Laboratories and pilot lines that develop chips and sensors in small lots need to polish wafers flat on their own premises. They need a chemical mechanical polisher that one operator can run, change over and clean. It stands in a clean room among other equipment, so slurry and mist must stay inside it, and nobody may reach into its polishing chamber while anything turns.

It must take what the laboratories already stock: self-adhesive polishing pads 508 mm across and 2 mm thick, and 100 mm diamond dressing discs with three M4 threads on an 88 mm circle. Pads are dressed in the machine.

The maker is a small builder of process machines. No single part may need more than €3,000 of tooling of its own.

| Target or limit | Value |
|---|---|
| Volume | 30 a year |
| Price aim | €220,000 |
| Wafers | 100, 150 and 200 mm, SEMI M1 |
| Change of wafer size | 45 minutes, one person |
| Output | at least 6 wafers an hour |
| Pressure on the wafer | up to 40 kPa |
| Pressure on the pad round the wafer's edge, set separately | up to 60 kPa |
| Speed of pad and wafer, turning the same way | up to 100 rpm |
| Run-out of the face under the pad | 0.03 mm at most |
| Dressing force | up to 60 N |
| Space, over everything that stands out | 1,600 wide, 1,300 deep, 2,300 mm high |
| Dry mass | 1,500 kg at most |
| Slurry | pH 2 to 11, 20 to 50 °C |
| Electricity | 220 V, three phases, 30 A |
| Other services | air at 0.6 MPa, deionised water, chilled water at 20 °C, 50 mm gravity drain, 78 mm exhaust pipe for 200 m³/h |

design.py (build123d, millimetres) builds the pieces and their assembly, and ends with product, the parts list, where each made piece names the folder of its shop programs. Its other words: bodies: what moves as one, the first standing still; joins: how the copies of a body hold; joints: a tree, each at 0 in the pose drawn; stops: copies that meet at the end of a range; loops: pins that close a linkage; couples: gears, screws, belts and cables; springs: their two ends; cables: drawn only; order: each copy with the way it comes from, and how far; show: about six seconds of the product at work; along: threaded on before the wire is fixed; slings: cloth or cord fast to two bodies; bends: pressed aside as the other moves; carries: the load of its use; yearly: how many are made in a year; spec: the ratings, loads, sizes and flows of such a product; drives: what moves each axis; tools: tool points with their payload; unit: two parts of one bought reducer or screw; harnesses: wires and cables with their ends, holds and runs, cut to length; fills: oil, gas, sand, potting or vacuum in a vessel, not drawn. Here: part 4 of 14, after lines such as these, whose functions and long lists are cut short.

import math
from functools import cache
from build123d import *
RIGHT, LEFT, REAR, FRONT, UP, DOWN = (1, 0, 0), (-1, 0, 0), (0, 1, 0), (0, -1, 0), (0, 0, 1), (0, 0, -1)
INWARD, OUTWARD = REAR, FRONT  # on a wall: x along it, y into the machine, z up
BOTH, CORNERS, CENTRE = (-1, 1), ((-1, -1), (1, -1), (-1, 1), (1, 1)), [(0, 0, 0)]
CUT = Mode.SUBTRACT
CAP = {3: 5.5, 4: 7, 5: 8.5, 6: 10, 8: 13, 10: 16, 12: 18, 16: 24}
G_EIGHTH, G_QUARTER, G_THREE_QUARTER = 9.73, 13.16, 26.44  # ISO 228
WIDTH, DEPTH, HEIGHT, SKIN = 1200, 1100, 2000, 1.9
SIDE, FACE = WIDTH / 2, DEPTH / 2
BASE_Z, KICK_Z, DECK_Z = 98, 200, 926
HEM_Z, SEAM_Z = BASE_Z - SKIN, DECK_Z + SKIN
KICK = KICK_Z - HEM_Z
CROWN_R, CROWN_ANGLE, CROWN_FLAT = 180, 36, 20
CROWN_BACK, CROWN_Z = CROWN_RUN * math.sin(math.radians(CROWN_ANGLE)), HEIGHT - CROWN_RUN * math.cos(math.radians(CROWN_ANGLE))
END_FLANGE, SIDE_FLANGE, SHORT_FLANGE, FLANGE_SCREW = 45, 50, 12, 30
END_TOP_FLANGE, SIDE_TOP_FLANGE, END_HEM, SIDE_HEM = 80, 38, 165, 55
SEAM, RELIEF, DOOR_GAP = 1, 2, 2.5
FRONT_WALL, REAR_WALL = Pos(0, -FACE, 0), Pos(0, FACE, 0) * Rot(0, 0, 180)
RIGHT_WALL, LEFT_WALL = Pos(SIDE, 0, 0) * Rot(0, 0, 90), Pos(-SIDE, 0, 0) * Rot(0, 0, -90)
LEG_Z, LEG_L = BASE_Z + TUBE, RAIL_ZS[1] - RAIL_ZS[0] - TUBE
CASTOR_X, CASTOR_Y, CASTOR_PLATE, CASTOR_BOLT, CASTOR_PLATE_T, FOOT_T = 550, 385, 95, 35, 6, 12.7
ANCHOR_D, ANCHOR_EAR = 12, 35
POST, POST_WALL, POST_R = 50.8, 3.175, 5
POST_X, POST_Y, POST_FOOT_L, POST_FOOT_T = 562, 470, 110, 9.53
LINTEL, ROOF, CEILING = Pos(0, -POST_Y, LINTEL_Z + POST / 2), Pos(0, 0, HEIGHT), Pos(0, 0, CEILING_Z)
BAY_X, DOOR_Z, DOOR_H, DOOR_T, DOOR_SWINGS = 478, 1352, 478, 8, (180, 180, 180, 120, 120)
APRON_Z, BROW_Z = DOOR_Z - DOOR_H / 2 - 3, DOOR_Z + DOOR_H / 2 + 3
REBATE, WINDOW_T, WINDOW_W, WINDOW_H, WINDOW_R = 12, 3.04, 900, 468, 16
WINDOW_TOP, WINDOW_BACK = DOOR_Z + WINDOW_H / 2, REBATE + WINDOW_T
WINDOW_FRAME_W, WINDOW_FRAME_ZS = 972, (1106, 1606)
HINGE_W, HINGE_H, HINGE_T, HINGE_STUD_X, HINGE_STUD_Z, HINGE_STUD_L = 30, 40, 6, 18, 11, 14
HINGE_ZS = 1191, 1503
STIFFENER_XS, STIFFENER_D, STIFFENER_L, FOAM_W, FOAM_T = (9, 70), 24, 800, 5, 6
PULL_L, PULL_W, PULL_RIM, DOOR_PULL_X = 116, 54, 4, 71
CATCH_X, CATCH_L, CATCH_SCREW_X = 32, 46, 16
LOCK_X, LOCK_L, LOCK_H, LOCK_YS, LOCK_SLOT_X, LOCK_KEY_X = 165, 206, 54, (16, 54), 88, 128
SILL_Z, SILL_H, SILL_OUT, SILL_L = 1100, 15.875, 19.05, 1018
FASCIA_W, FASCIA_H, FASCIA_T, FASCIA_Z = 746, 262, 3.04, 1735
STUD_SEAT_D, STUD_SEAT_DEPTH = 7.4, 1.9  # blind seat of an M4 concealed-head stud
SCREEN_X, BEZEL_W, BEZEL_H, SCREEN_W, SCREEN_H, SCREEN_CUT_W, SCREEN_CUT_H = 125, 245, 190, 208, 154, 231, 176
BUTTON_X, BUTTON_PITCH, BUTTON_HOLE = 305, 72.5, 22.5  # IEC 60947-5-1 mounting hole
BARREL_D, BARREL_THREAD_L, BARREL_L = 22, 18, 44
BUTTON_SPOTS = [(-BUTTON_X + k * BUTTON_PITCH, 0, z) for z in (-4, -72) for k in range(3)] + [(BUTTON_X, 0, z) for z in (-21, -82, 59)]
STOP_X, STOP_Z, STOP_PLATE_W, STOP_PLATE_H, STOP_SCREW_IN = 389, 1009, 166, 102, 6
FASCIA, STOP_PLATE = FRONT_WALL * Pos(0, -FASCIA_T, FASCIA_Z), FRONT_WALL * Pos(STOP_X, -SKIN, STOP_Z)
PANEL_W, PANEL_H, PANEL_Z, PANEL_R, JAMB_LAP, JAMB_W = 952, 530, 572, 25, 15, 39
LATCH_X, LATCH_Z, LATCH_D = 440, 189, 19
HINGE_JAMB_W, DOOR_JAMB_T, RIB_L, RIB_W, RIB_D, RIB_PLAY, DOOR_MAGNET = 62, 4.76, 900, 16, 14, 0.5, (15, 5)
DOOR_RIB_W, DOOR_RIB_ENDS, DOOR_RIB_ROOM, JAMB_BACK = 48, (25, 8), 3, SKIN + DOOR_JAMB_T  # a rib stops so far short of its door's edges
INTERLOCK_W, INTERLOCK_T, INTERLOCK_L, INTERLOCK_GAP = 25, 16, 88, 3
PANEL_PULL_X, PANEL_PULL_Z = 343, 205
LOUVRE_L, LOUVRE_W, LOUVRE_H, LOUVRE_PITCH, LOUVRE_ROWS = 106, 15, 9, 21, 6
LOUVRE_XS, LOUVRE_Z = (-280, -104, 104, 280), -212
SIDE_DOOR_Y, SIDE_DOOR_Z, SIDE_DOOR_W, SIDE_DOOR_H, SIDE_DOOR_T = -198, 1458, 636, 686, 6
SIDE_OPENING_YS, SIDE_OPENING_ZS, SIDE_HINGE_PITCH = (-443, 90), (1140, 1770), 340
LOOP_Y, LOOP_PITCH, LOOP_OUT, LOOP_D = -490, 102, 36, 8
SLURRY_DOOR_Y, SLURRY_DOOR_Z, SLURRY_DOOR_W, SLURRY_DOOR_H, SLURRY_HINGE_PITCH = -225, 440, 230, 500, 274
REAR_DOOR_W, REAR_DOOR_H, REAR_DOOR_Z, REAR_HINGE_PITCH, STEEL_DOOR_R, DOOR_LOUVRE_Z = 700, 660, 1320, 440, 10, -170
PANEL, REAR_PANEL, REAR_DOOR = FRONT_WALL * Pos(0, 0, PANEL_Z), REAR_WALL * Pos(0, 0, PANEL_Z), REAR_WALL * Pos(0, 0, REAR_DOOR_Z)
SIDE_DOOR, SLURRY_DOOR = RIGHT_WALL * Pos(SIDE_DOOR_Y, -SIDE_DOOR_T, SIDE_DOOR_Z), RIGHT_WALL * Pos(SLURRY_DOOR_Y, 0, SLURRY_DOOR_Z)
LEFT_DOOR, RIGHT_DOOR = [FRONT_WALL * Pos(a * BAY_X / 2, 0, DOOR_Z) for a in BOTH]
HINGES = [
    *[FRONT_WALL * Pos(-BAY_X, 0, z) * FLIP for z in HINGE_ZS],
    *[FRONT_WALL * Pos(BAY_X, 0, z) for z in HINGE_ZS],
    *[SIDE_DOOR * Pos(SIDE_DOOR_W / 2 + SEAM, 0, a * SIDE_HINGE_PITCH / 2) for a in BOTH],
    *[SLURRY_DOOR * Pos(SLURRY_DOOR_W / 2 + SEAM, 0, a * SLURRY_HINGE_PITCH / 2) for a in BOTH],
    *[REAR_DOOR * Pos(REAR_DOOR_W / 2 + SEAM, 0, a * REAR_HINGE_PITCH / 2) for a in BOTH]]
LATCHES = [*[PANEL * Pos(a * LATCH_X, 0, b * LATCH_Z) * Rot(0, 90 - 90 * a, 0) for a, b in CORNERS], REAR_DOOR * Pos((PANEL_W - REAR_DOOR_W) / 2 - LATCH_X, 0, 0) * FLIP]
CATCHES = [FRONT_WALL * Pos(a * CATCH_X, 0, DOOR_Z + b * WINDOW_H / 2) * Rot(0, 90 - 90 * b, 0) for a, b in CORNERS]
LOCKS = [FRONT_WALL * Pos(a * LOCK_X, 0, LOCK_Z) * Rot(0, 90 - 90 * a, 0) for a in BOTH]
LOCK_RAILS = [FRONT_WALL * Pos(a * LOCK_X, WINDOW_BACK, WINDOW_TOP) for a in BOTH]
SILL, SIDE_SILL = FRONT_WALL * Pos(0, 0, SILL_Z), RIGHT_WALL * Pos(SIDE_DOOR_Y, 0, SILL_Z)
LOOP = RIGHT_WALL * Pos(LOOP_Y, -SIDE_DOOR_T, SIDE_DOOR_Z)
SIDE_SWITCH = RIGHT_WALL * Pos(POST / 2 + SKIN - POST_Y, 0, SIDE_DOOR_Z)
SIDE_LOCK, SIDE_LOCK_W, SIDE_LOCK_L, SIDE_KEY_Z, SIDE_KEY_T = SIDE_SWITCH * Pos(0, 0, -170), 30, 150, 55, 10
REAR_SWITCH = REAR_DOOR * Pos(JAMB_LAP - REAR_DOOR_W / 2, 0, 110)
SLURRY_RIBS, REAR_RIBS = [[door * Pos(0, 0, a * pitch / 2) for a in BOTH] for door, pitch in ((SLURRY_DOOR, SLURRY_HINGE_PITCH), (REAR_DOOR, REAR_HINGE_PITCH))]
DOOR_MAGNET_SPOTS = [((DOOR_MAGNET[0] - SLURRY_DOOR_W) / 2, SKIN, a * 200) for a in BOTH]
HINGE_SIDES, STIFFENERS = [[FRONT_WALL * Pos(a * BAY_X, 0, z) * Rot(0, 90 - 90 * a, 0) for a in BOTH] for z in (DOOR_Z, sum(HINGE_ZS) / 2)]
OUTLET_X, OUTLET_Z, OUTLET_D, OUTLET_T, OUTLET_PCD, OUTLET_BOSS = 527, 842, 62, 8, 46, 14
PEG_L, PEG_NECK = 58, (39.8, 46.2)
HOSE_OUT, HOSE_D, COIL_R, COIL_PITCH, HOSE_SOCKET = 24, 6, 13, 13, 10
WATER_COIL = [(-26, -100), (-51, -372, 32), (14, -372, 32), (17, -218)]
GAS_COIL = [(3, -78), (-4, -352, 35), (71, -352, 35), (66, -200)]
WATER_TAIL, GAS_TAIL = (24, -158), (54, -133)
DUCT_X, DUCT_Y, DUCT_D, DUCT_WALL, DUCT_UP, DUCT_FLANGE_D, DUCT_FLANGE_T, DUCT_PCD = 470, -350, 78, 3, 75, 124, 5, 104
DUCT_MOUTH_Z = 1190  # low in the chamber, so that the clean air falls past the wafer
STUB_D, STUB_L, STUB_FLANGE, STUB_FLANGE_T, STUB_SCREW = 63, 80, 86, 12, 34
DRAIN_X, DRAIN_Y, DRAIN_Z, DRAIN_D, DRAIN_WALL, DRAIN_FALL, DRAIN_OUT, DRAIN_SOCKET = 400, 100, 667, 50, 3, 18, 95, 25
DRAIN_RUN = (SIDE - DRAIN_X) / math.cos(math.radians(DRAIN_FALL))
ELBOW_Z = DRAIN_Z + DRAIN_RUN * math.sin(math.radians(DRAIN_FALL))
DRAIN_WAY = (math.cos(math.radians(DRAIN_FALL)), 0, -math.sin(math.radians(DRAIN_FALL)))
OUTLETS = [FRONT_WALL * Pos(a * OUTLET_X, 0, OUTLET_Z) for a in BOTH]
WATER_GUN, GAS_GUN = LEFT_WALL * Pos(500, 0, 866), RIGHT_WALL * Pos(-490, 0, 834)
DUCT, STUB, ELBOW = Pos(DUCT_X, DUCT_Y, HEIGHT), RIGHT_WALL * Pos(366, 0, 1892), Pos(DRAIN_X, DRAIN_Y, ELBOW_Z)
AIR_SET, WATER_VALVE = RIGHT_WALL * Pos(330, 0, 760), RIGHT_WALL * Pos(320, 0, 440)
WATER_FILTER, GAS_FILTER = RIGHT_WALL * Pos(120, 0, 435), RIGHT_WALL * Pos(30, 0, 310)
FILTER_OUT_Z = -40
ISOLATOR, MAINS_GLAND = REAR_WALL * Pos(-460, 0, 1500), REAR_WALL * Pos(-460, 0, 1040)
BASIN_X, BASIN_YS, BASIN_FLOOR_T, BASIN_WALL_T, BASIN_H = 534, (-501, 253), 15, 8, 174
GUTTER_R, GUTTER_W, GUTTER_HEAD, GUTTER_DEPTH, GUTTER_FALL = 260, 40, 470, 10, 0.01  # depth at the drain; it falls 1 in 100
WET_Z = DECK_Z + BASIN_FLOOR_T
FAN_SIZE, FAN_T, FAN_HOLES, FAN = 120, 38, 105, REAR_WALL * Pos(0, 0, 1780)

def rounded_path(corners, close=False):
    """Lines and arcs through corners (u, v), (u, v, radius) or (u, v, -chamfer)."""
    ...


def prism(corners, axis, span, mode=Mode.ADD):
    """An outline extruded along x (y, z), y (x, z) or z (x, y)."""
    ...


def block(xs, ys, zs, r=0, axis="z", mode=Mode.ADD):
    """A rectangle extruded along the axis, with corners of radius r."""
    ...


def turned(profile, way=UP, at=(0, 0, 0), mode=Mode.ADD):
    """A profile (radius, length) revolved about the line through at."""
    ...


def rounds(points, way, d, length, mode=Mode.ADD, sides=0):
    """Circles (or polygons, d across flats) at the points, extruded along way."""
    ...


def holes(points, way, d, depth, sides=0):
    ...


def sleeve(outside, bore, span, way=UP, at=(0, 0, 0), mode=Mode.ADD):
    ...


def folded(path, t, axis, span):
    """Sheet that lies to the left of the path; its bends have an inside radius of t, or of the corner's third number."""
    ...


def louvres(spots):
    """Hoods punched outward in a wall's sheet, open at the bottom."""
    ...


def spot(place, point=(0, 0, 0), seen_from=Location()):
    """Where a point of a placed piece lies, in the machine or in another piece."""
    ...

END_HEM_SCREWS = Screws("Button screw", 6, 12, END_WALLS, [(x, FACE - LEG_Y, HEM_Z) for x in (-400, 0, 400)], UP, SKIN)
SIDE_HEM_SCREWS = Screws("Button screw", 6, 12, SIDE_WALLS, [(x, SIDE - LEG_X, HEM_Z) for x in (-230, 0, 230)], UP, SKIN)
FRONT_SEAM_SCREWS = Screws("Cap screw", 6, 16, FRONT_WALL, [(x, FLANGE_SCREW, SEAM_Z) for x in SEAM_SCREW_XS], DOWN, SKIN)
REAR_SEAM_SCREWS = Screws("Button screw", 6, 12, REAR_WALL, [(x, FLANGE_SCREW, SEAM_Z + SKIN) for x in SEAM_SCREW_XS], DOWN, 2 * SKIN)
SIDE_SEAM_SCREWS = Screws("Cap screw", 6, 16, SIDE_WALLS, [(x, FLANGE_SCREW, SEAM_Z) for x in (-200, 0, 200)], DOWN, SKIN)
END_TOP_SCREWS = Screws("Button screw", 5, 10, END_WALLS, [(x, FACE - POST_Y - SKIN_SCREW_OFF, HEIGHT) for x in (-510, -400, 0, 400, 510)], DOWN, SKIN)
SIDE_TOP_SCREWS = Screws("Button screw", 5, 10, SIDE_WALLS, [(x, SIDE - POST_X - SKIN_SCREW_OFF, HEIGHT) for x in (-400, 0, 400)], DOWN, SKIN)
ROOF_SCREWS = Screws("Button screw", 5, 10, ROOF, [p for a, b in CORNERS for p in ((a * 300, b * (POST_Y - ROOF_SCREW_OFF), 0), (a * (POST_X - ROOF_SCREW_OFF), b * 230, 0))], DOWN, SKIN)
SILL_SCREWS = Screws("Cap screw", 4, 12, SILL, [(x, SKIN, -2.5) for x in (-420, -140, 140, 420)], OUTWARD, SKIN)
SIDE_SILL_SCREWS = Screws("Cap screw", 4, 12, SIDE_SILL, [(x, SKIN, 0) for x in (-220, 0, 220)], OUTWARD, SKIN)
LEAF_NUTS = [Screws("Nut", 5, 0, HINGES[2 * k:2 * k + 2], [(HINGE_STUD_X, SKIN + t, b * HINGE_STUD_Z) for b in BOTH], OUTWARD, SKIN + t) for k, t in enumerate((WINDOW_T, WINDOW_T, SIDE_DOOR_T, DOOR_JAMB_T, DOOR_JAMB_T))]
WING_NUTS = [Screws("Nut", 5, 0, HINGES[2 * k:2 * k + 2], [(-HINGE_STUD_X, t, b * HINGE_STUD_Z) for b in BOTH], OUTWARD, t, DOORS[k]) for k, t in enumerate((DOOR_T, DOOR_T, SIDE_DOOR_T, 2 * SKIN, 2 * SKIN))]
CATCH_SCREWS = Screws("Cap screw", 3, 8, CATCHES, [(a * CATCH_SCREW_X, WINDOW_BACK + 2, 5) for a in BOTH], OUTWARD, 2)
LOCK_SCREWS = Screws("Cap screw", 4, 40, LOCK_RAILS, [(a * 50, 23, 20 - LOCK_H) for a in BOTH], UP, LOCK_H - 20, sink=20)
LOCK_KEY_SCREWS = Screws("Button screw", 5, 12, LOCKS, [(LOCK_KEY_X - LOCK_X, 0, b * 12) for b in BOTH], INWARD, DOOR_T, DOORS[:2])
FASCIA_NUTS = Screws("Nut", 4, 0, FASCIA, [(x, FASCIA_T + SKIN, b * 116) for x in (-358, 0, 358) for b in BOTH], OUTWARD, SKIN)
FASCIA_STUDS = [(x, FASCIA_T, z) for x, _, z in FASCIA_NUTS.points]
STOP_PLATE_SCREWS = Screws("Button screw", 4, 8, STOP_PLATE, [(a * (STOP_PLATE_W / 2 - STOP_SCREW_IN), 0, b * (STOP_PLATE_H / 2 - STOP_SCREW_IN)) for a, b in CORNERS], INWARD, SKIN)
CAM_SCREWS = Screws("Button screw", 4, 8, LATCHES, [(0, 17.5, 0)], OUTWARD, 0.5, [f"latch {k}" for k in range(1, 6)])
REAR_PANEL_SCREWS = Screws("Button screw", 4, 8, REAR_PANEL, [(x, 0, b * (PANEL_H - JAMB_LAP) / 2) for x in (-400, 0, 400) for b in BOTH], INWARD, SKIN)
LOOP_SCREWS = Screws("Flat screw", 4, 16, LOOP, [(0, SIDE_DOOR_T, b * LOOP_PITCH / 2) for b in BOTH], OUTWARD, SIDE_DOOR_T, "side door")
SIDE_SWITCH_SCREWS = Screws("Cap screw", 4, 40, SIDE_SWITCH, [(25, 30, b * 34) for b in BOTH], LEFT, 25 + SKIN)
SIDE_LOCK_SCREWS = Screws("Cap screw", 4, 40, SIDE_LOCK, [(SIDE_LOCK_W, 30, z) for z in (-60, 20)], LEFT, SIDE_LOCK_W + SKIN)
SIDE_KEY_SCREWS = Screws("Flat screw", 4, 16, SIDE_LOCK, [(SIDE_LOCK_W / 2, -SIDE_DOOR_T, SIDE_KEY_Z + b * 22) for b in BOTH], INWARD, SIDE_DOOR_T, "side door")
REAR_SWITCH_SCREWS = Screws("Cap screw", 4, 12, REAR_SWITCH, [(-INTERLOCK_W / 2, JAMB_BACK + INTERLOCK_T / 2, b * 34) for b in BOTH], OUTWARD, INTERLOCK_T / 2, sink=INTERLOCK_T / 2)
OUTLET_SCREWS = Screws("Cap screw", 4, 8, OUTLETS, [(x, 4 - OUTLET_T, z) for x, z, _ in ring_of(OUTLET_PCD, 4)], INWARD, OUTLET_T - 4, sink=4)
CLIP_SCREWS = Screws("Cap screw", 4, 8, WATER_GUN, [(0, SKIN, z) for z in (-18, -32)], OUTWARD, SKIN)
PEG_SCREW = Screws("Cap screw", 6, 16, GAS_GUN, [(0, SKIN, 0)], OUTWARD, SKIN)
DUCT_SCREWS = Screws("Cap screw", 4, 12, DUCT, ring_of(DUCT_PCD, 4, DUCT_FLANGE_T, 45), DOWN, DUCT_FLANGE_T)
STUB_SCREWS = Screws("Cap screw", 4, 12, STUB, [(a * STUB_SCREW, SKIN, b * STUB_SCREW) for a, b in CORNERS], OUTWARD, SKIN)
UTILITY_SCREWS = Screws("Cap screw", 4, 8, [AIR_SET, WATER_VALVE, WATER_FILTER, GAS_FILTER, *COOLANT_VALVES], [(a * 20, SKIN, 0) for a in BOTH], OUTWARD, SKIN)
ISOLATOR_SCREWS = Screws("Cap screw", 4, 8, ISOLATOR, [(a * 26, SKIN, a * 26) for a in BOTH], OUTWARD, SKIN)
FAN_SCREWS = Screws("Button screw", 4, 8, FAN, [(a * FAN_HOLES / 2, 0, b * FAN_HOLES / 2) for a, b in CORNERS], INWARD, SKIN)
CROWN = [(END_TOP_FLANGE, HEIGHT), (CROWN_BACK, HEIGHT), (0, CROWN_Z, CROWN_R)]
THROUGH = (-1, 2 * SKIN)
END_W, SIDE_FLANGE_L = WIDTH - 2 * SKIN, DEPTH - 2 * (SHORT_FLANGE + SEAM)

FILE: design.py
def opening(x, z, w, h, r):
    """The cut-out in a wall for a flush panel or door of that size."""
    w, h = w / 2 + DOOR_GAP, h / 2 + DOOR_GAP
    block((x - w, x + w), THROUGH, (z - h, z + h), r + DOOR_GAP, "y", CUT)


def notch_seam_flange(keep):
    """Beyond keep, the flange on the deck is cut short for the posts and the next wall."""
    for a in BOTH:
        block((a * keep, a * WIDTH), (SHORT_FLANGE, 2 * SIDE_FLANGE), (SEAM_Z - 2 * SKIN, SEAM_Z + 2 * SKIN), mode=CUT)


def drop_over(screws):
    """Holes by which an upper panel's foot drops over the heads of the lower skin's screws."""
    holes(screws.points, UP, CAP[screws.d] + 0.6, SKIN)


def lower_end_skin():
    folded([(END_FLANGE, SEAM_Z), (0, SEAM_Z), (0, KICK_Z), (KICK, HEM_Z), (END_HEM, HEM_Z)], SKIN, "x", END_W)
    notch_seam_flange(SIDE - SHORT_FLANGE - SEAM)
    for a in BOTH:
        block((a * (CASTOR_X - CASTOR_PLATE / 2 - 10), a * SIDE), (KICK + 11, END_HEM), (HEM_Z, BASE_Z), mode=CUT)
    opening(0, PANEL_Z, PANEL_W, PANEL_H, PANEL_R)
    for screws in (END_HEM_SCREWS, FRONT_SEAM_SCREWS):
        screws.clear(FRONT_WALL, [0])


def make_front_skin():
    with BuildPart() as part:
        lower_end_skin()
        holes([spot(outlet, seen_from=FRONT_WALL) for outlet in OUTLETS], INWARD, 22.5, SKIN)
        OUTLET_SCREWS.clinch(FRONT_WALL)
    return part.part


def make_rear_skin():
    with BuildPart() as part:
        lower_end_skin()
    return part.part


def lower_side_skin():
    top, foot, hem = SEAM_Z - 2 * SKIN, HEM_Z + 2 * SKIN, 2 * (CASTOR_Y - ANCHOR_EAR) - CASTOR_PLATE - 20
    prism([(-FACE, top), (-FACE, KICK_Z), (KICK - FACE, HEM_Z), (FACE - KICK, HEM_Z), (FACE, KICK_Z), (FACE, top)], "y", (0, SKIN))
    block(hem + 2 * RELIEF, THROUGH, (HEM_Z, foot + SEAM), mode=CUT)
    folded([(SIDE_FLANGE, SEAM_Z), (0, SEAM_Z), (0, top - 10)], SKIN, "x", SIDE_FLANGE_L)
    folded([(0, foot + 10), (0, HEM_Z), (SIDE_HEM, HEM_Z)], SKIN, "x", hem)
    for a in BOTH:
        block((a * (SIDE_FLANGE_L / 2 + RELIEF), a * FACE), (0, SKIN), (top, SEAM_Z))
    notch_seam_flange(POST_Y + POST / 2 - POST_FOOT_L - 5)
    for screws in (SIDE_HEM_SCREWS, SIDE_SEAM_SCREWS):
        screws.clear(LEFT_WALL, [0])


def make_left_skin():
    with BuildPart() as part:
        lower_side_skin()
        CLIP_SCREWS.clear(LEFT_WALL)
    return part.part


def make_right_skin():
    with BuildPart() as part:
        lower_side_skin()
        opening(SLURRY_DOOR_Y, SLURRY_DOOR_Z, SLURRY_DOOR_W, SLURRY_DOOR_H, STEEL_DOOR_R)
        holes([(DRAIN_Y, 0, DRAIN_Z)], INWARD, DRAIN_D + 8, SKIN)  # the pipe moves with the basin
        holes([spot(place, seen_from=RIGHT_WALL) for place in (*UTILITY_SCREWS.places, WATER_FILTER * Pos(0, 0, FILTER_OUT_Z))], INWARD, 20, SKIN)
        for screws in (PEG_SCREW, UTILITY_SCREWS):
            screws.clear(RIGHT_WALL)
        LEAF_NUTS[3].clear(RIGHT_WALL)
    return part.part


def upper_side_skin():
    foot, cap = SEAM_Z + 2 * SKIN, DEPTH - 2 * (END_TOP_FLANGE + SEAM)
    prism([(-FACE, SEAM_Z), (FACE, SEAM_Z), (FACE, CROWN_Z, CROWN_R + SKIN), (FACE - CROWN_BACK, HEIGHT), (CROWN_BACK - FACE, HEIGHT), (-FACE, CROWN_Z, CROWN_R + SKIN)], "y", (0, SKIN))
    block(SIDE_FLANGE_L + 2 * RELIEF, THROUGH, (SEAM_Z, foot + SEAM), mode=CUT)
    block(cap + 2 * RELIEF, THROUGH, (HEIGHT - 2 * SKIN - SEAM, HEIGHT), mode=CUT)
    folded([(0, foot + 10), (0, SEAM_Z), (SIDE_FLANGE, SEAM_Z)], SKIN, "x", SIDE_FLANGE_L)
    folded([(SIDE_TOP_FLANGE, HEIGHT), (0, HEIGHT), (0, HEIGHT - 15)], SKIN, "x", cap)
    notch_seam_flange(POST_Y + POST / 2 - POST_FOOT_L - 5)
    SIDE_TOP_SCREWS.clear(LEFT_WALL, [0])
    drop_over(SIDE_SEAM_SCREWS)


def make_left_hood():
    with BuildPart() as part:
        upper_side_skin()
    return part.part


def make_right_hood():
    with BuildPart() as part:
        upper_side_skin()
        block(SIDE_OPENING_YS, THROUGH, SIDE_OPENING_ZS, WINDOW_R, "y", CUT)
        for hinge in HINGES[4:6]:
            x, _, z = spot(hinge, seen_from=RIGHT_WALL)
            block((x - 2 * HINGE_W, x - 10), THROUGH, (z - HINGE_H / 2, z + HINGE_H / 2), 4, "y", CUT)
        holes([spot(STUB, seen_from=RIGHT_WALL)], INWARD, STUB_D - 2 * DUCT_WALL, SKIN)
        for screws in (LEAF_NUTS[2], SIDE_SILL_SCREWS, STUB_SCREWS):
            screws.clear(RIGHT_WALL)
    return part.part


def make_rear_hood():
    with BuildPart() as part:
        folded([*CROWN, (0, SEAM_Z), (END_FLANGE, SEAM_Z)], SKIN, "x", END_W)
        notch_seam_flange(SIDE - SHORT_FLANGE - SEAM)
        opening(0, REAR_DOOR_Z, REAR_DOOR_W, REAR_DOOR_H, STEEL_DOOR_R)
        holes([spot(ISOLATOR, seen_from=REAR_WALL)], INWARD, 56, SKIN)
        holes([spot(MAINS_GLAND, seen_from=REAR_WALL)], INWARD, 32.5, SKIN)
        END_TOP_SCREWS.clear(REAR_WALL, [1])
        for screws in (REAR_SEAM_SCREWS, LEAF_NUTS[4], ISOLATOR_SCREWS, FAN_SCREWS):
            screws.clear(REAR_WALL)
        with BuildSketch(Plane(spot(FAN, seen_from=REAR_WALL), RIGHT, INWARD)) as guard:
            for v in range(-45, 46, 9):
                with Locations((0, v)):
                    SlotOverall(round(2 * math.sqrt((FAN_SIZE / 2 - 4) ** 2 - v ** 2)), 6)
        extrude(guard.sketch, amount=SKIN, mode=CUT)
    return part.part


def make_roof():
    with BuildPart() as part:
        block(WIDTH - 2 * SIDE_TOP_FLANGE - SEAM, DEPTH - 2 * END_TOP_FLANGE - SEAM, (-SKIN, 0), 2)
        holes([(DUCT_X, DUCT_Y, 0)], DOWN, DUCT_D + 1, SKIN)
        with BuildSketch() as inlet:  # room air comes in here to the filter unit
            with Locations((0, -280)), GridLocations(110, 14, 5, 8):
                SlotOverall(90, 6)
        extrude(inlet.sketch, amount=-SKIN, mode=CUT)
        ROOF_SCREWS.clear(ROOF)
        DUCT_SCREWS.clinch(ROOF)
    return part.part


@cache
def make_right_pillar():
    edge, foot, top = BAY_X + SEAM / 2, SEAM_Z + 10, FASCIA_Z + FASCIA_H / 2
    with BuildPart() as part:
        folded([*CROWN, (0, SEAM_Z), (SHORT_FLANGE, SEAM_Z)], SKIN, "x", (edge, END_W / 2))
        block((edge, edge + 2 * SKIN + SEAM), THROUGH, (foot - RELIEF, top + RELIEF), mode=CUT)
        folded([(edge, REBATE), (edge, 0), (edge + 15, 0)], SKIN, "z", (foot, top))
        END_TOP_SCREWS.clear(FRONT_WALL, [0])
        LEAF_NUTS[1].clear(FRONT_WALL)
    return part.part


def make_left_pillar():
    return mirror(make_right_pillar(), Plane.YZ)


def make_hinge_stiffener():
    near, far = STIFFENER_XS
    with BuildPart() as part:
        folded([(near, SKIN), (far, SKIN), (far, STIFFENER_D)], WINDOW_T, "z", STIFFENER_L)
        LEAF_NUTS[1].clear(STIFFENERS[1])
    return part.part


def make_door_seal():
    """A foam strip round three sides of a front door, which squeezes it."""
    tip, h, ys = 2 * CATCH_X - BAY_X, DOOR_H / 2, (REBATE - FOAM_T, REBATE)
    with BuildPart() as part:
        prism([(tip, -h), (-2, -h, 12), (-2, h, 12), (tip, h)], "y", ys)
        prism([(tip, FOAM_W - h), (-2 - FOAM_W, FOAM_W - h, 12 - FOAM_W), (-2 - FOAM_W, h - FOAM_W, 12 - FOAM_W), (tip, h - FOAM_W)], "y", ys, CUT)
    return part.part


def make_brow():
    with BuildPart() as part:
        folded([*CROWN, (0, BROW_Z), (REBATE, BROW_Z)], SKIN, "x", 2 * BAY_X - SEAM)
        block(FASCIA_W - 60, THROUGH, (FASCIA_Z - 106, FASCIA_Z + 106), 8, "y", CUT)
        END_TOP_SCREWS.clear(FRONT_WALL, [0])
        FASCIA_NUTS.clear(FRONT_WALL)
    return part.part


def make_apron():
    with BuildPart() as part:
        folded([(REBATE, APRON_Z), (0, APRON_Z), (0, SEAM_Z), (END_FLANGE, SEAM_Z)], SKIN, "x", 2 * BAY_X - SEAM)
        opening(STOP_X, STOP_Z, STOP_PLATE_W - 40, STOP_PLATE_H - 36, 5)
        STOP_PLATE_SCREWS.clinch(FRONT_WALL)
        drop_over(FRONT_SEAM_SCREWS)
        SILL_SCREWS.clear(FRONT_WALL)
    return part.part


def make_window_frame():
    with BuildPart() as part:
        block(WINDOW_FRAME_W, (REBATE, WINDOW_BACK), WINDOW_FRAME_ZS, 3, "y")
        block(WINDOW_W, (REBATE, WINDOW_BACK), (WINDOW_TOP - WINDOW_H, WINDOW_TOP), WINDOW_R, "y", CUT)
        for z in HINGE_ZS:
            block(2 * (BAY_X - 10), (REBATE, WINDOW_BACK), (z - 18, z + 18), 4, "y", CUT)  # room for the hinge nuts
        CATCH_SCREWS.tap(FRONT_WALL, wall=WINDOW_T)
    return part.part


def make_lock_rail():
    with BuildPart() as part:
        folded([(0, WINDOW_FRAME_ZS[1] - WINDOW_TOP), (0, 0), (LOCK_YS[1] - WINDOW_BACK, 0)], WINDOW_T, "x", LOCK_L)
        LOCK_SCREWS.tap(LOCK_RAILS[0], [0], WINDOW_T)
    return part.part


def sill(length):
    prism([(-length / 2, 0), (-length / 2, -SILL_OUT, 5), (length / 2, -SILL_OUT, 5), (length / 2, 0)], "z", SILL_H)


def make_sill():
    with BuildPart() as part:
        sill(SILL_L)
        SILL_SCREWS.tap(SILL)
    return part.part


def make_side_sill():
    with BuildPart() as part:
        sill(SIDE_DOOR_W)
        SIDE_SILL_SCREWS.tap(SIDE_SILL)
    return part.part


def jamb(w, h, t, hinge_pitch=0):
    """The frame behind a wall that a flush panel or door of that size shuts on. A door's is plate, which bears the wrench of its hinges."""
    inside_w, inside_h, ys, notch = w - 2 * JAMB_LAP, h - 2 * JAMB_LAP, (SKIN, SKIN + t), DOOR_RIB_W / 2 + DOOR_RIB_ROOM
    block((-inside_w / 2 - JAMB_W, inside_w / 2 + (HINGE_JAMB_W if hinge_pitch else JAMB_W)), ys, inside_h + 2 * JAMB_W, 10, "y")
    block(inside_w, ys, inside_h, 10, "y", CUT)
    for z in (-hinge_pitch / 2, hinge_pitch / 2) if hinge_pitch else ():
        block((0, w / 2 - DOOR_RIB_ENDS[1] + DOOR_RIB_ROOM), ys, (z - notch, z + notch), 5, "y", CUT)


def make_panel_jamb():
    with BuildPart() as part:
        jamb(PANEL_W, PANEL_H, SKIN)
        REAR_PANEL_SCREWS.clinch(REAR_PANEL)
    return part.part


def make_slurry_door_jamb():
    with BuildPart() as part:
        jamb(SLURRY_DOOR_W, SLURRY_DOOR_H, DOOR_JAMB_T, SLURRY_HINGE_PITCH)
        block(2 * SLURRY_DOOR_W, (SKIN, JAMB_BACK), (-SLURRY_DOOR_H, LEG_Z + 2 - SLURRY_DOOR_Z), mode=CUT)
        rounds(DOOR_MAGNET_SPOTS, INWARD, DOOR_MAGNET[0] + 11, DOOR_JAMB_T)
        holes(DOOR_MAGNET_SPOTS, INWARD, DOOR_MAGNET[0] + 0.1, DOOR_JAMB_T)
        LEAF_NUTS[3].clear(SLURRY_DOOR)
    return part.part


def make_rear_door_jamb():
    with BuildPart() as part:
        jamb(REAR_DOOR_W, REAR_DOOR_H, DOOR_JAMB_T, REAR_HINGE_PITCH)
        LEAF_NUTS[4].clear(REAR_DOOR)
        REAR_SWITCH_SCREWS.tap(REAR_DOOR, wall=DOOR_JAMB_T)
    return part.part


# ---------------------------------------------------------------- doors, panels and their hardware

def louvre_banks(xs, z):
    louvres([(x, z + k * LOUVRE_PITCH) for x in xs for k in range(LOUVRE_ROWS)])


def pull_cutout(x, z, w, h, t):
    w, h = w / 2 - PULL_RIM + 0.2, h / 2 - PULL_RIM + 0.2
    block((x - w, x + w), (0, t), (z - h, z + h), 3.2, "y", CUT)


def make_access_panel():
    with BuildPart() as part:
        block(PANEL_W, (0, SKIN), PANEL_H, PANEL_R, "y")
        for a in BOTH:
            pull_cutout(a * PANEL_PULL_X, PANEL_PULL_Z, PULL_L, PULL_W, SKIN)
        holes([spot(latch, seen_from=PANEL) for latch in LATCHES[:4]], INWARD, LATCH_D + 0.3, SKIN)
        louvre_banks(LOUVRE_XS, LOUVRE_Z)
    return part.part


def make_panel_rib():
    """It stiffens the access panel, and centres it in the jamb."""
    with BuildPart() as part:
        folded([(RIB_D, 0), (0, 0), (0, -RIB_W)], SKIN, "x", RIB_L)
    return part.part


def make_rear_panel():
    with BuildPart() as part:
        block(PANEL_W, (0, SKIN), PANEL_H, PANEL_R, "y")
        REAR_PANEL_SCREWS.clear(REAR_PANEL)
        louvre_banks(LOUVRE_XS, LOUVRE_Z)
    return part.part


def front_door(a):
    """The left (-1) or right (1) tinted door."""
    k = (a + 1) // 2
    block(BAY_X - 2 * SEAM, (0, DOOR_T), DOOR_H, 2, "y")
    pull_cutout(a * (DOOR_PULL_X - BAY_X / 2), 0, PULL_W, PULL_L, DOOR_T)
    WING_NUTS[k].clear((LEFT_DOOR, RIGHT_DOOR)[k])
    LOCK_KEY_SCREWS.clear((LEFT_DOOR, RIGHT_DOOR)[k], [k])


def make_left_door():
    with BuildPart() as part:
        front_door(-1)
    return part.part


def make_right_door():
    with BuildPart() as part:
        front_door(1)
    return part.part


def make_side_door():
    with BuildPart() as part:
        block(SIDE_DOOR_W, (0, SIDE_DOOR_T), SIDE_DOOR_H, WINDOW_R, "y")
        for screws in (WING_NUTS[2], LOOP_SCREWS, SIDE_KEY_SCREWS):
            screws.clear(SIDE_DOOR)
    return part.part


def make_slurry_door():
    with BuildPart() as part:
        block(SLURRY_DOOR_W, (0, SKIN), SLURRY_DOOR_H, STEEL_DOOR_R, "y")
        holes([(32 - SLURRY_DOOR_W / 2, 0, 0)], INWARD, 22, SKIN)  # finger hole
        WING_NUTS[3].clear(SLURRY_DOOR)
    return part.part


def make_rear_door():
    with BuildPart() as part:
        block(REAR_DOOR_W, (0, SKIN), REAR_DOOR_H, STEEL_DOOR_R, "y")
        holes([spot(LATCHES[4], seen_from=REAR_DOOR)], INWARD, LATCH_D + 0.3, SKIN)
        WING_NUTS[4].clear(REAR_DOOR)
        louvre_banks(LOUVRE_XS[1:3], DOOR_LOUVRE_Z)
    return part.part


def door_rib(w):
    """A channel across a steel door of that width, under a hinge's nuts."""
    h, (latch_end, hinge_end) = DOOR_RIB_W / 2, DOOR_RIB_ENDS
    folded([(SKIN + RIB_D, h), (SKIN, h), (SKIN, -h), (SKIN + RIB_D, -h)], SKIN, "x", (latch_end - w / 2, w / 2 - hinge_end))


def make_slurry_door_rib():
    with BuildPart() as part:
        door_rib(SLURRY_DOOR_W)
        WING_NUTS[3].clear(SLURRY_RIBS[0], [0])
    return part.part


def make_rear_door_rib():
    with BuildPart() as part:
        door_rib(REAR_DOOR_W)
        WING_NUTS[4].clear(REAR_RIBS[0], [0])
    return part.part


def hinge_leaf(a):
    prism([(a * 0.5, 0), (a * HINGE_W, 0), (a * HINGE_W, 2 - HINGE_T), (a * (HINGE_W - 2), -HINGE_T), (a * 0.5, -HINGE_T)], "z", HINGE_H)
    block(2 * HINGE_W, (-HINGE_T, 0), HINGE_H, 5, "y", Mode.INTERSECT)
    rounds([(a * HINGE_STUD_X, 0, b * HINGE_STUD_Z) for b in BOTH], INWARD, 5, HINGE_STUD_L)


@cache
def make_hinge_leaf(swing):
    """The fixed leaf with the pin; a heel ends a swing of less than half a turn."""
    axis, stop = (0, -HINGE_T, 0), math.radians(180 - swing)
    with BuildPart() as part:
        hinge_leaf(1)
        if stop:
            prism([(0, -HINGE_T), (9 * math.cos(stop), -HINGE_T - 9 * math.sin(stop)), (11, -HINGE_T)], "z", HINGE_H)
        sleeve(11.6, 0, HINGE_H, UP, axis)
        sleeve(12.4, 5, HINGE_H / 2 + 0.2, UP, axis, CUT)
        block(12, (-HINGE_T, 0), HINGE_H / 2 + 0.2, mode=CUT)
        sleeve(5, 0, HINGE_H, UP, axis)
    return part.part


@cache
def make_hinge_wing():
    axis = (0, -HINGE_T, 0)
    with BuildPart() as part:
        hinge_leaf(-1)
        for b in BOTH:
            block(12.4, (-HINGE_T, 0), (b * HINGE_H / 4, b * HINGE_H), mode=CUT)
        sleeve(11.6, 0, HINGE_H / 2, UP, axis)
        sleeve(5.1, 0, HINGE_H, UP, axis, CUT)
    return part.part


def make_hinge_packer():
    with BuildPart() as part:
        block((3, HINGE_W), (0, SIDE_DOOR_T), HINGE_H, 5, "y")
        LEAF_NUTS[2].clear(HINGES[4], [0])
    return part.part

def pocket_pull(t):
    """A pull that snaps into a wall t thick; the fingers go in behind its lip."""
    l, w = PULL_L - 2 * PULL_RIM, PULL_W - 2 * PULL_RIM
    block(PULL_L, (-3, 0), PULL_W, 5, "y")
    block(l, (0, 22), w, 3, "y")
    block(l - 4, (-3, 20), w - 4, 2, "y", CUT)
    prism([(2 - l / 2, w / 2), (10 - l / 2, 7), (l / 2 - 10, 7), (l / 2 - 2, w / 2)], "y", (-3, -1))
    for b in BOTH:
        prism([(t, b * w / 2), (t, b * (w / 2 + 0.8)), (t + 5, b * w / 2)], "x", 40)


def make_door_pull():
    with BuildPart() as part:
        pocket_pull(DOOR_T)
    return part.part


def make_panel_pull():
    with BuildPart() as part:
        pocket_pull(SKIN)
    return part.part


def make_loop_handle():
    path = Plane.YZ * rounded_path([(0, -LOOP_PITCH / 2), (-LOOP_OUT, -LOOP_PITCH / 2, 9), (-LOOP_OUT, LOOP_PITCH / 2, 9), (0, LOOP_PITCH / 2)])
    with BuildPart() as part:
        with BuildSketch(Plane(path @ 0, z_dir=path % 0)):
            Circle(LOOP_D / 2)
        sweep(path=path)
        LOOP_SCREWS.tap(LOOP)
    return part.part


def make_magnet_catch():
    with BuildPart() as part:
        block(CATCH_L, (DOOR_T + 1, 25), (-13, 0))
        block(CATCH_L, (WINDOW_BACK, WINDOW_BACK + 2), (0, 10))
        CATCH_SCREWS.clear(CATCHES[2], [2])
    return part.part


def make_strike_clip():
    edge = (DOOR_H - WINDOW_H) / 2
    with BuildPart() as part:
        prism([(-26, edge + 1), (-22, edge - 15, 4), (22, edge - 15, 4), (26, edge + 1)], "y", (-1, DOOR_T + 1))
        block(60, (0, DOOR_T), (-20, edge), mode=CUT)
    return part.part


def make_door_lock():
    x = LOCK_SLOT_X - LOCK_X
    with BuildPart() as part:
        block(LOCK_L, LOCK_YS, LOCK_H, 2, "y")
        block((x - 13, x + 13), (LOCK_YS[0], LOCK_YS[0] + 25), 40, mode=CUT)
        for k, lock in enumerate(LOCKS):  # it mounts either way up
            LOCK_SCREWS.clear(lock, [k])
    return part.part


def make_lock_key():
    x = LOCK_SLOT_X - LOCK_X
    with BuildPart() as part:
        block((x - 2, x + 50), (DOOR_T, DOOR_T + 4), 36, 2, "y")
        block((x - 2, x + 2), (DOOR_T, 36), 24)
        LOCK_KEY_SCREWS.tap(LOCKS[1], [1], 4)
    return part.part


def make_side_door_switch():
    with BuildPart() as part:
        block((0, 25), (4, 42), 88, 3, "x")
        SIDE_SWITCH_SCREWS.clear(SIDE_SWITCH)
    return part.part


def make_side_door_target():
    with BuildPart() as part:
        block((5, 25), (0, 4), 60, 3, "y")
    return part.part


def make_side_door_lock():
    """A spring locks it; its coil frees the key only when all drives stand still."""
    x = SIDE_LOCK_W / 2
    with BuildPart() as part:
        block((0, SIDE_LOCK_W), (12, 50), SIDE_LOCK_L, 3, "x")
        block((x - 5, x + 5), (12, 38), (SIDE_KEY_Z - 16, SIDE_KEY_Z + 16), mode=CUT)
        SIDE_LOCK_SCREWS.clear(SIDE_LOCK)
    return part.part


def make_side_lock_key():
    x = SIDE_LOCK_W / 2
    with BuildPart() as part:
        block((x - 10, x + 10), (0, SIDE_KEY_T), (SIDE_KEY_Z - 30, SIDE_KEY_Z + 30), 2, "y")
        block((x - 2, x + 2), (0, 34), (SIDE_KEY_Z - 7, SIDE_KEY_Z + 7))
        SIDE_KEY_SCREWS.tap(SIDE_LOCK, wall=SIDE_KEY_T)
    return part.part


def make_rear_door_switch():
    with BuildPart() as part:
        block((-INTERLOCK_W, 0), (JAMB_BACK, JAMB_BACK + INTERLOCK_T), INTERLOCK_L, 3, "y")
        REAR_SWITCH_SCREWS.clear(REAR_SWITCH)
    return part.part


def make_rear_door_magnet():
    with BuildPart() as part:
        block((INTERLOCK_GAP, INTERLOCK_GAP + INTERLOCK_W), (SKIN, SKIN + INTERLOCK_T), INTERLOCK_L, 3, "y")
    return part.part


def make_door_magnet():
    with BuildPart() as part:
        rounds(CENTRE, UP, *DOOR_MAGNET)
    return part.part


def make_latch_barrel():
    with BuildPart() as part:
        turned([(5.05, -3), (14, -3), (15, 0), (LATCH_D / 2, 0), (LATCH_D / 2, 14.9), (5.05, 14.9)], INWARD)
    return part.part


def make_latch_knob():
    with BuildPart() as part:
        turned([(0, -22), (19.5, -22, 4), (19.5, -10, 2), (11, -7), (11, -3.1), (5, -3.1), (5, 15), (0, 15)], INWARD)
        block(7, (15, 17), 7)
        CAM_SCREWS.tap(LATCHES[1], [1])
    return part.part


def make_key_latch_insert():
    """A smooth dome that only a key in its 6 mm socket turns."""
    with BuildPart() as part:
        turned([(0, -6), (6, -6, 2), (11, -3.6), (11, -3.1), (5, -3.1), (5, 15), (0, 15)], INWARD)
        holes([(0, -6, 0)], INWARD, 6, 7, 6)
        block(7, (15, 17), 7)
        CAM_SCREWS.tap(LATCHES[1], [1])
    return part.part


def make_latch_nut():
    with BuildPart() as part:
        rounds([(0, SKIN, 0)], INWARD, 24, 4, sides=6)
        holes(CENTRE, INWARD, LATCH_D, 10)
    return part.part


def make_latch_cam(grip):
    with BuildPart() as part:
        folded([(-9, 15), (15.5, 15, 1), (15.5, grip, 1), (33, grip)], 2.5, "z", 18)
        block(7, (15, 17.5), 7, mode=CUT)
    return part.part


# ---------------------------------------------------------------- controls

def make_fascia():
    with BuildPart() as part:
        block(FASCIA_W, (0, FASCIA_T), FASCIA_H, 2, "y")
        block((SCREEN_X - SCREEN_CUT_W / 2, SCREEN_X + SCREEN_CUT_W / 2), (0, FASCIA_T), SCREEN_CUT_H, 1, "y", CUT)
        holes(BUTTON_SPOTS, INWARD, BUTTON_HOLE, FASCIA_T)
        holes(FASCIA_STUDS, OUTWARD, STUD_SEAT_D, STUD_SEAT_DEPTH)
    return part.part


def make_fascia_stud():
    with BuildPart() as part:
        rounds(CENTRE, UP, 4, 10)
        rounds(CENTRE, DOWN, STUD_SEAT_D + 0.06, STUD_SEAT_DEPTH)
    return part.part


def make_screen_case():
    with BuildPart() as part:
        block(BEZEL_W, (-7, 0), BEZEL_H, 4, "y")
        block(SCREEN_CUT_W - 1, (0, 40), SCREEN_CUT_H - 1, 2, "y")
        block(SCREEN_W, (-7, -4), SCREEN_H, mode=CUT)
        for a, b in CORNERS:
            z = b * (SCREEN_CUT_H - 1) / 2
            prism([(FASCIA_T, z), (FASCIA_T, z + b * 1.1), (FASCIA_T + 8, z)], "x", (a * 60, a * 85))
    return part.part


def make_screen_glass():
    with BuildPart() as part:
        block(SCREEN_W, (-6, -4), SCREEN_H)
    return part.part


def barrel():
    """The back of a 22 mm device: its thread, the case of its contacts, and its terminals."""
    rounds(CENTRE, INWARD, BARREL_D, BARREL_THREAD_L)
    rounds(CENTRE, INWARD, BARREL_D - 2, BARREL_L - 8)
    block(15, (0, BARREL_L), 11, 1, "y")


@cache
def make_button():
    with BuildPart() as part:
        turned([(0, -12), (11.5, -12, 2), (11.5, -9), (15, -9, 2), (15, 0), (0, 0)], INWARD)
        barrel()
    return part.part


def make_buzzer():
    with BuildPart() as part:
        turned([(0, -17), (7, -17), (7, -20), (15, -20, 3), (15, 0), (0, 0)], INWARD)
        barrel()
    return part.part


def make_data_socket():
    with BuildPart() as part:
        block(30, (-8, 0), 40, 3, "y")
        barrel()
    return part.part


def make_ring_nut():
    with BuildPart() as part:
        rounds(CENTRE, INWARD, 27, 6, sides=6)
        holes(CENTRE, INWARD, BARREL_D, 6)
    return part.part


def make_stop_plate():
    with BuildPart() as part:
        block(STOP_PLATE_W, (0, SKIN), STOP_PLATE_H, 5, "y")
        holes(CENTRE, INWARD, BUTTON_HOLE, SKIN)
        STOP_PLATE_SCREWS.clear(STOP_PLATE)
    return part.part


def make_stop_guard():
    with BuildPart() as part:
        turned([(BUTTON_HOLE / 2, 0), (36, 0, 3), (40, 34), (37.5, 34), (34, 2), (BUTTON_HOLE / 2, 2)], OUTWARD)
        prism([(-40, -27), (-10, -17, 6), (-10, 17, 6), (-40, 27)], "x", 100, CUT)
    return part.part


def make_stop_button():
    with BuildPart() as part:
        turned([(0, -36), (20, -34, 6), (20, -23), (11, -20), (11, -12), (15, -12), (15, -2), (BARREL_D / 2, -2), (BARREL_D / 2, 0), (0, 0)], INWARD)
        barrel()
    return part.part


def make_isolator():
    with BuildPart() as part:
        block(68, (-12, 0), 68, 5, "y")
        rounds(CENTRE, INWARD, 54, 60)
        rounds(CENTRE, OUTWARD, 52, 22)
        block(12, (-38, -22), 56, 4, "y")
        ISOLATOR_SCREWS.tap(ISOLATOR)
    return part.part


def make_mains_gland():
    with BuildPart() as part:
        turned([(9, -34), (15, -34), (18, -28), (18, 0), (16, 0), (16, 11), (9, 11)], INWARD)
        rounds(CENTRE, OUTWARD, 41, 6, sides=6)
        holes(CENTRE, OUTWARD, 18, 6)
    return part.part


def make_gland_nut():
    with BuildPart() as part:
        rounds([(0, SKIN, 0)], INWARD, 41, 6, sides=6)
        holes(CENTRE, INWARD, 32, 10)
    return part.part


# ---------------------------------------------------------------- guns, stubs and utilities

@cache
def make_gun_outlet():
    with BuildPart() as part:
        turned([(G_QUARTER / 2, -OUTLET_T), (OUTLET_D / 2 - 1.5, -OUTLET_T), (OUTLET_D / 2, 1.5 - OUTLET_T), (OUTLET_D / 2, 0), (11, 0), (11, OUTLET_BOSS), (G_QUARTER / 2, OUTLET_BOSS)], INWARD)  # G1/4 through
        OUTLET_SCREWS.clear(OUTLETS[0], [0])
    return part.part


@cache
def make_hose_elbow():
    with BuildPart() as part:
        rounds(CENTRE, OUTWARD, G_QUARTER, HOSE_OUT + 7)
        rounds([(0, -OUTLET_T, 0)], OUTWARD, 17, 6, sides=6)
        rounds([(0, -HOSE_OUT, 0)], DOWN, 12, 26)
        holes([(0, -HOSE_OUT, -HOSE_SOCKET)], DOWN, HOSE_D, 20)
        holes([(0, -HOSE_OUT, 0)], DOWN, 4, HOSE_SOCKET)
        holes(CENTRE, OUTWARD, 6, HOSE_OUT + 3)
    return part.part


def coiled_hose(line, tail):
    """A recoil hose that hangs from its elbow in a loop, along the line (x, z)."""
    path, steps = Plane.XZ.offset(HOSE_OUT) * rounded_path(line), 6
    count = round(path.length / COIL_PITCH) * steps
    lead, first, last, end = Vector(0, -HOSE_OUT, -30), path @ 0, path @ 1, Vector(tail[0], -HOSE_OUT, tail[1])
    points = [lead, lead + (first - lead) * 0.35, lead + (first - lead) * 0.7]
    for k in range(count + 1):
        turn = 2 * math.pi * k / steps
        points.append(path @ (k / count) + (Vector(OUTWARD) * math.cos(turn) + (path % (k / count)).cross(Vector(OUTWARD)) * math.sin(turn)) * COIL_R)
    coil = Edge.make_spline([*points, last + (end - last) * 0.4, end], tangents=[DOWN, UP])
    with BuildSketch(Plane(lead, z_dir=DOWN)) as section:
        Circle(HOSE_D / 2)
    sweep(section.sketch, Wire([coil.trim(k / count, (k + steps) / count) for k in range(0, count, steps)]))
    extrude(section.sketch, amount=30 - HOSE_SOCKET, dir=UP)


def make_water_hose():
    with BuildPart() as part:
        coiled_hose(WATER_COIL, WATER_TAIL)
    return part.part


def make_gas_hose():
    with BuildPart() as part:
        coiled_hose(GAS_COIL, GAS_TAIL)
    return part.part


def make_gun_clip():
    with BuildPart() as part:
        prism([(0, 11), (-22, 11), (-22, -22), (-8, -48), (0, -48)], "x", 20)
        holes([(0, -3, 0)], OUTWARD, 12, 20)
        CLIP_SCREWS.tap(WATER_GUN)
    return part.part


def make_water_gun():
    with BuildPart() as part:
        turned([(0, 4), (6, 4), (6, 32), (9, 38), (9, 92), (7, 92), (7, 100), (9.5, 100), (9.5, 116), (0, 116)], OUTWARD)
        prism([(-68, 0), (-112, 0), (-116, -78, 8), (-112, -100, 4), (-92, -100, 4), (-88, -40), (-92, -24), (-68, -24, 4)], "x", 16)
        prism([(-48, 0), (-62, 0), (-62, -30, 8), (-76, -56, 20), (-80, -94), (-69, -94), (-66, -58, 20), (-48, -28, 8)], "x", 10)
        rounds([(-4, -56, 22)], RIGHT, 32, 8)
        rounds([(0, -85, 0)], UP, 7, 28)
        turned([(0, 98), (4, 98), (4, 116), (7, 130), (7, 152), (0, 152)], DOWN, (0, -103, 0))
    return part.part


def make_gun_peg():
    with BuildPart() as part:
        turned([(0, 0), (14, 0), (14, 3), (12, 3), (8, PEG_L, 3), (0, PEG_L)], OUTWARD)
        sleeve(30, 14, PEG_NECK, OUTWARD, mode=CUT)
        PEG_SCREW.tap(GAS_GUN)
    return part.part


def make_gas_gun():
    """It hangs by its eye in the groove of the peg."""
    with BuildPart() as part:
        sleeve(28, 22, (40, 46), OUTWARD, (0, 0, -4))
        prism([(-36, -17), (-76, -17, 6), (-80, -36), (-76, -98, 5), (-54, -98, 5), (-54, -44), (-36, -40)], "x", 18)
        turned([(0, 8), (3, 8), (7, 38), (0, 38)], OUTWARD, (0, 0, -29))
        prism([(-40, -38), (-48, -40), (-42, -84), (-35, -84)], "x", 10)
        rounds([(0, -65, -96)], DOWN, 11, 18)
    return part.part


def make_exhaust_duct():
    with BuildPart() as part:
        sleeve(DUCT_D, DUCT_D - 2 * DUCT_WALL, (DUCT_MOUTH_Z - HEIGHT, DUCT_UP))
    return part.part


def make_duct_flange():
    with BuildPart() as part:
        sleeve(DUCT_FLANGE_D, DUCT_D + 0.2, (0, DUCT_FLANGE_T))
        DUCT_SCREWS.clear(DUCT)
    return part.part


def make_exhaust_stub():
    with BuildPart() as part:
        sleeve(STUB_D, STUB_D - 2 * DUCT_WALL, (0, STUB_L), OUTWARD)
    return part.part


def make_stub_flange():
    with BuildPart() as part:
        block(STUB_FLANGE, (-STUB_FLANGE_T, 0), STUB_FLANGE, 6, "y")
        holes(CENTRE, OUTWARD, STUB_D + 0.2, STUB_FLANGE_T)
        STUB_SCREWS.tap(STUB, wall=STUB_FLANGE_T)
    return part.part


def wall_port():
    """The foot of a utility on the wall, with the nipple that leads inside."""
    block(54, (-10, 0), 26, 6, "y")
    rounds([(0, -20, 0)], INWARD, 18, 36)
    UTILITY_SCREWS.tap(AIR_SET, [0])


def make_air_set():
    """Filter and regulator, with its knob above and its bowl below."""
    with BuildPart() as part:
        wall_port()
        prism([(-18, -34), (-18, 26), (-26, 34), (-62, 34), (-70, 26), (-70, -34)], "x", 52)
        turned([(0, 34), (17, 34), (15, 82, 3), (0, 82)], UP, (0, -42, 0))
        turned([(0, 34), (22, 34), (22, 130, 12), (5, 130), (5, 142), (0, 142)], DOWN, (0, -44, 0))
        rounds([(0, -60, -46)], OUTWARD, 6, 22)
        holes([(-26, -44, 0)], RIGHT, G_QUARTER, 30)  # G1/4 inlet
        holes([(0, -44, 0)], INWARD, 8, 60)
    return part.part


def make_water_valve():
    with BuildPart() as part:
        wall_port()
        turned([(0, 12), (15, 12), (15, 22), (25, 28), (25, 50), (14, 62), (0, 62)], OUTWARD)
        rounds([(0, -39, 0)], UP, 12, 54)
        block(60, (-50, -28), (52, 60), 6)
        rounds([(0, -39, 0)], RIGHT, 27, 52, sides=6)
        holes([(52, -39, 0)], LEFT, 20.96, 16)  # G1/2 inlet; it opens to the rear, clear of the coolant valves
        holes([(52, -39, 0)], LEFT, 12, 58)
        holes([(0, -39, 0)], INWARD, 8, 55)
    return part.part


def make_water_filter():
    with BuildPart() as part:
        wall_port()
        turned([(0, 18), (27, 18, 8), (27, -15), (30, -15), (30, -24), (25, -24), (23, -118, 12), (0, -118)], UP, (0, -32, 0))
        rounds([(0, -20, FILTER_OUT_Z)], INWARD, 18, 36)
        holes([(0, -30, z) for z in (0, FILTER_OUT_Z)], INWARD, 8, 46)  # in and out
    return part.part


def make_gas_filter():
    with BuildPart() as part:
        wall_port()
        turned([(0, 14), (23, 14, 4), (23, -4), (18, -4), (17, -62, 6), (11, -62), (11, -84), (4, -90), (4, -100), (0, -100)], UP, (0, -26, 0))
        holes([(23, -26, 5)], LEFT, G_QUARTER, 12)  # G1/4 inlet; it opens to the rear
        holes([(23, -26, 5)], LEFT, 8, 27)
        holes([(0, -30, 0)], INWARD, 8, 46)
    return part.part


def make_coolant_valve():
    with BuildPart() as part:
        wall_port()
        block(30, (-48, -16), (-20, 18), 5, "x")
        rounds([(0, -30, 0)], DOWN, 22, 64, sides=6)
        prism([(-48, -8), (-53, -8), (-53, 12), (-42, 66), (-38, 66), (-48, 12)], "x", 14)
        holes([(0, -30, -64)], UP, 16.66, 14)  # G3/8 port
        holes([(0, -30, -64)], UP, 10, 68)
        holes([(0, -30, 0)], INWARD, 8, 46)
    return part.part


def make_drain_spigot():
    with BuildPart() as part:
        sleeve(DRAIN_D, DRAIN_D - 2 * DRAIN_WALL, (DRAIN_SOCKET, WET_Z - GUTTER_DEPTH - ELBOW_Z))
    return part.part


def make_drain_elbow():
    """With its nuts slack, the pipe draws out through the skin and the elbow drops off the spigot."""
    reach = DRAIN_SOCKET + 30
    path = Plane.XZ * rounded_path([(0, reach), (0, 0, 33), (reach * DRAIN_WAY[0], reach * DRAIN_WAY[2])])
    with BuildPart() as part:
        with BuildSketch(Plane.XY.offset(reach)):
            Circle(DRAIN_D / 2 + 5)
            Circle(DRAIN_D / 2 - DRAIN_WALL, mode=CUT)
        sweep(path=path)
        for way in (UP, DRAIN_WAY):
            sleeve(DRAIN_D + 20, DRAIN_D, (reach - 16, reach + 2), way)
            holes([Vector(way) * DRAIN_SOCKET], way, DRAIN_D, reach)
    return part.part


def make_drain_pipe():
    with BuildPart() as part:
        sleeve(DRAIN_D, DRAIN_D - 2 * DRAIN_WALL, (DRAIN_SOCKET, round(DRAIN_RUN + DRAIN_OUT)))
    return part.part


# ---------------------------------------------------------------- basin and liners

BASIN_D = BASIN_YS[1] - BASIN_YS[0]
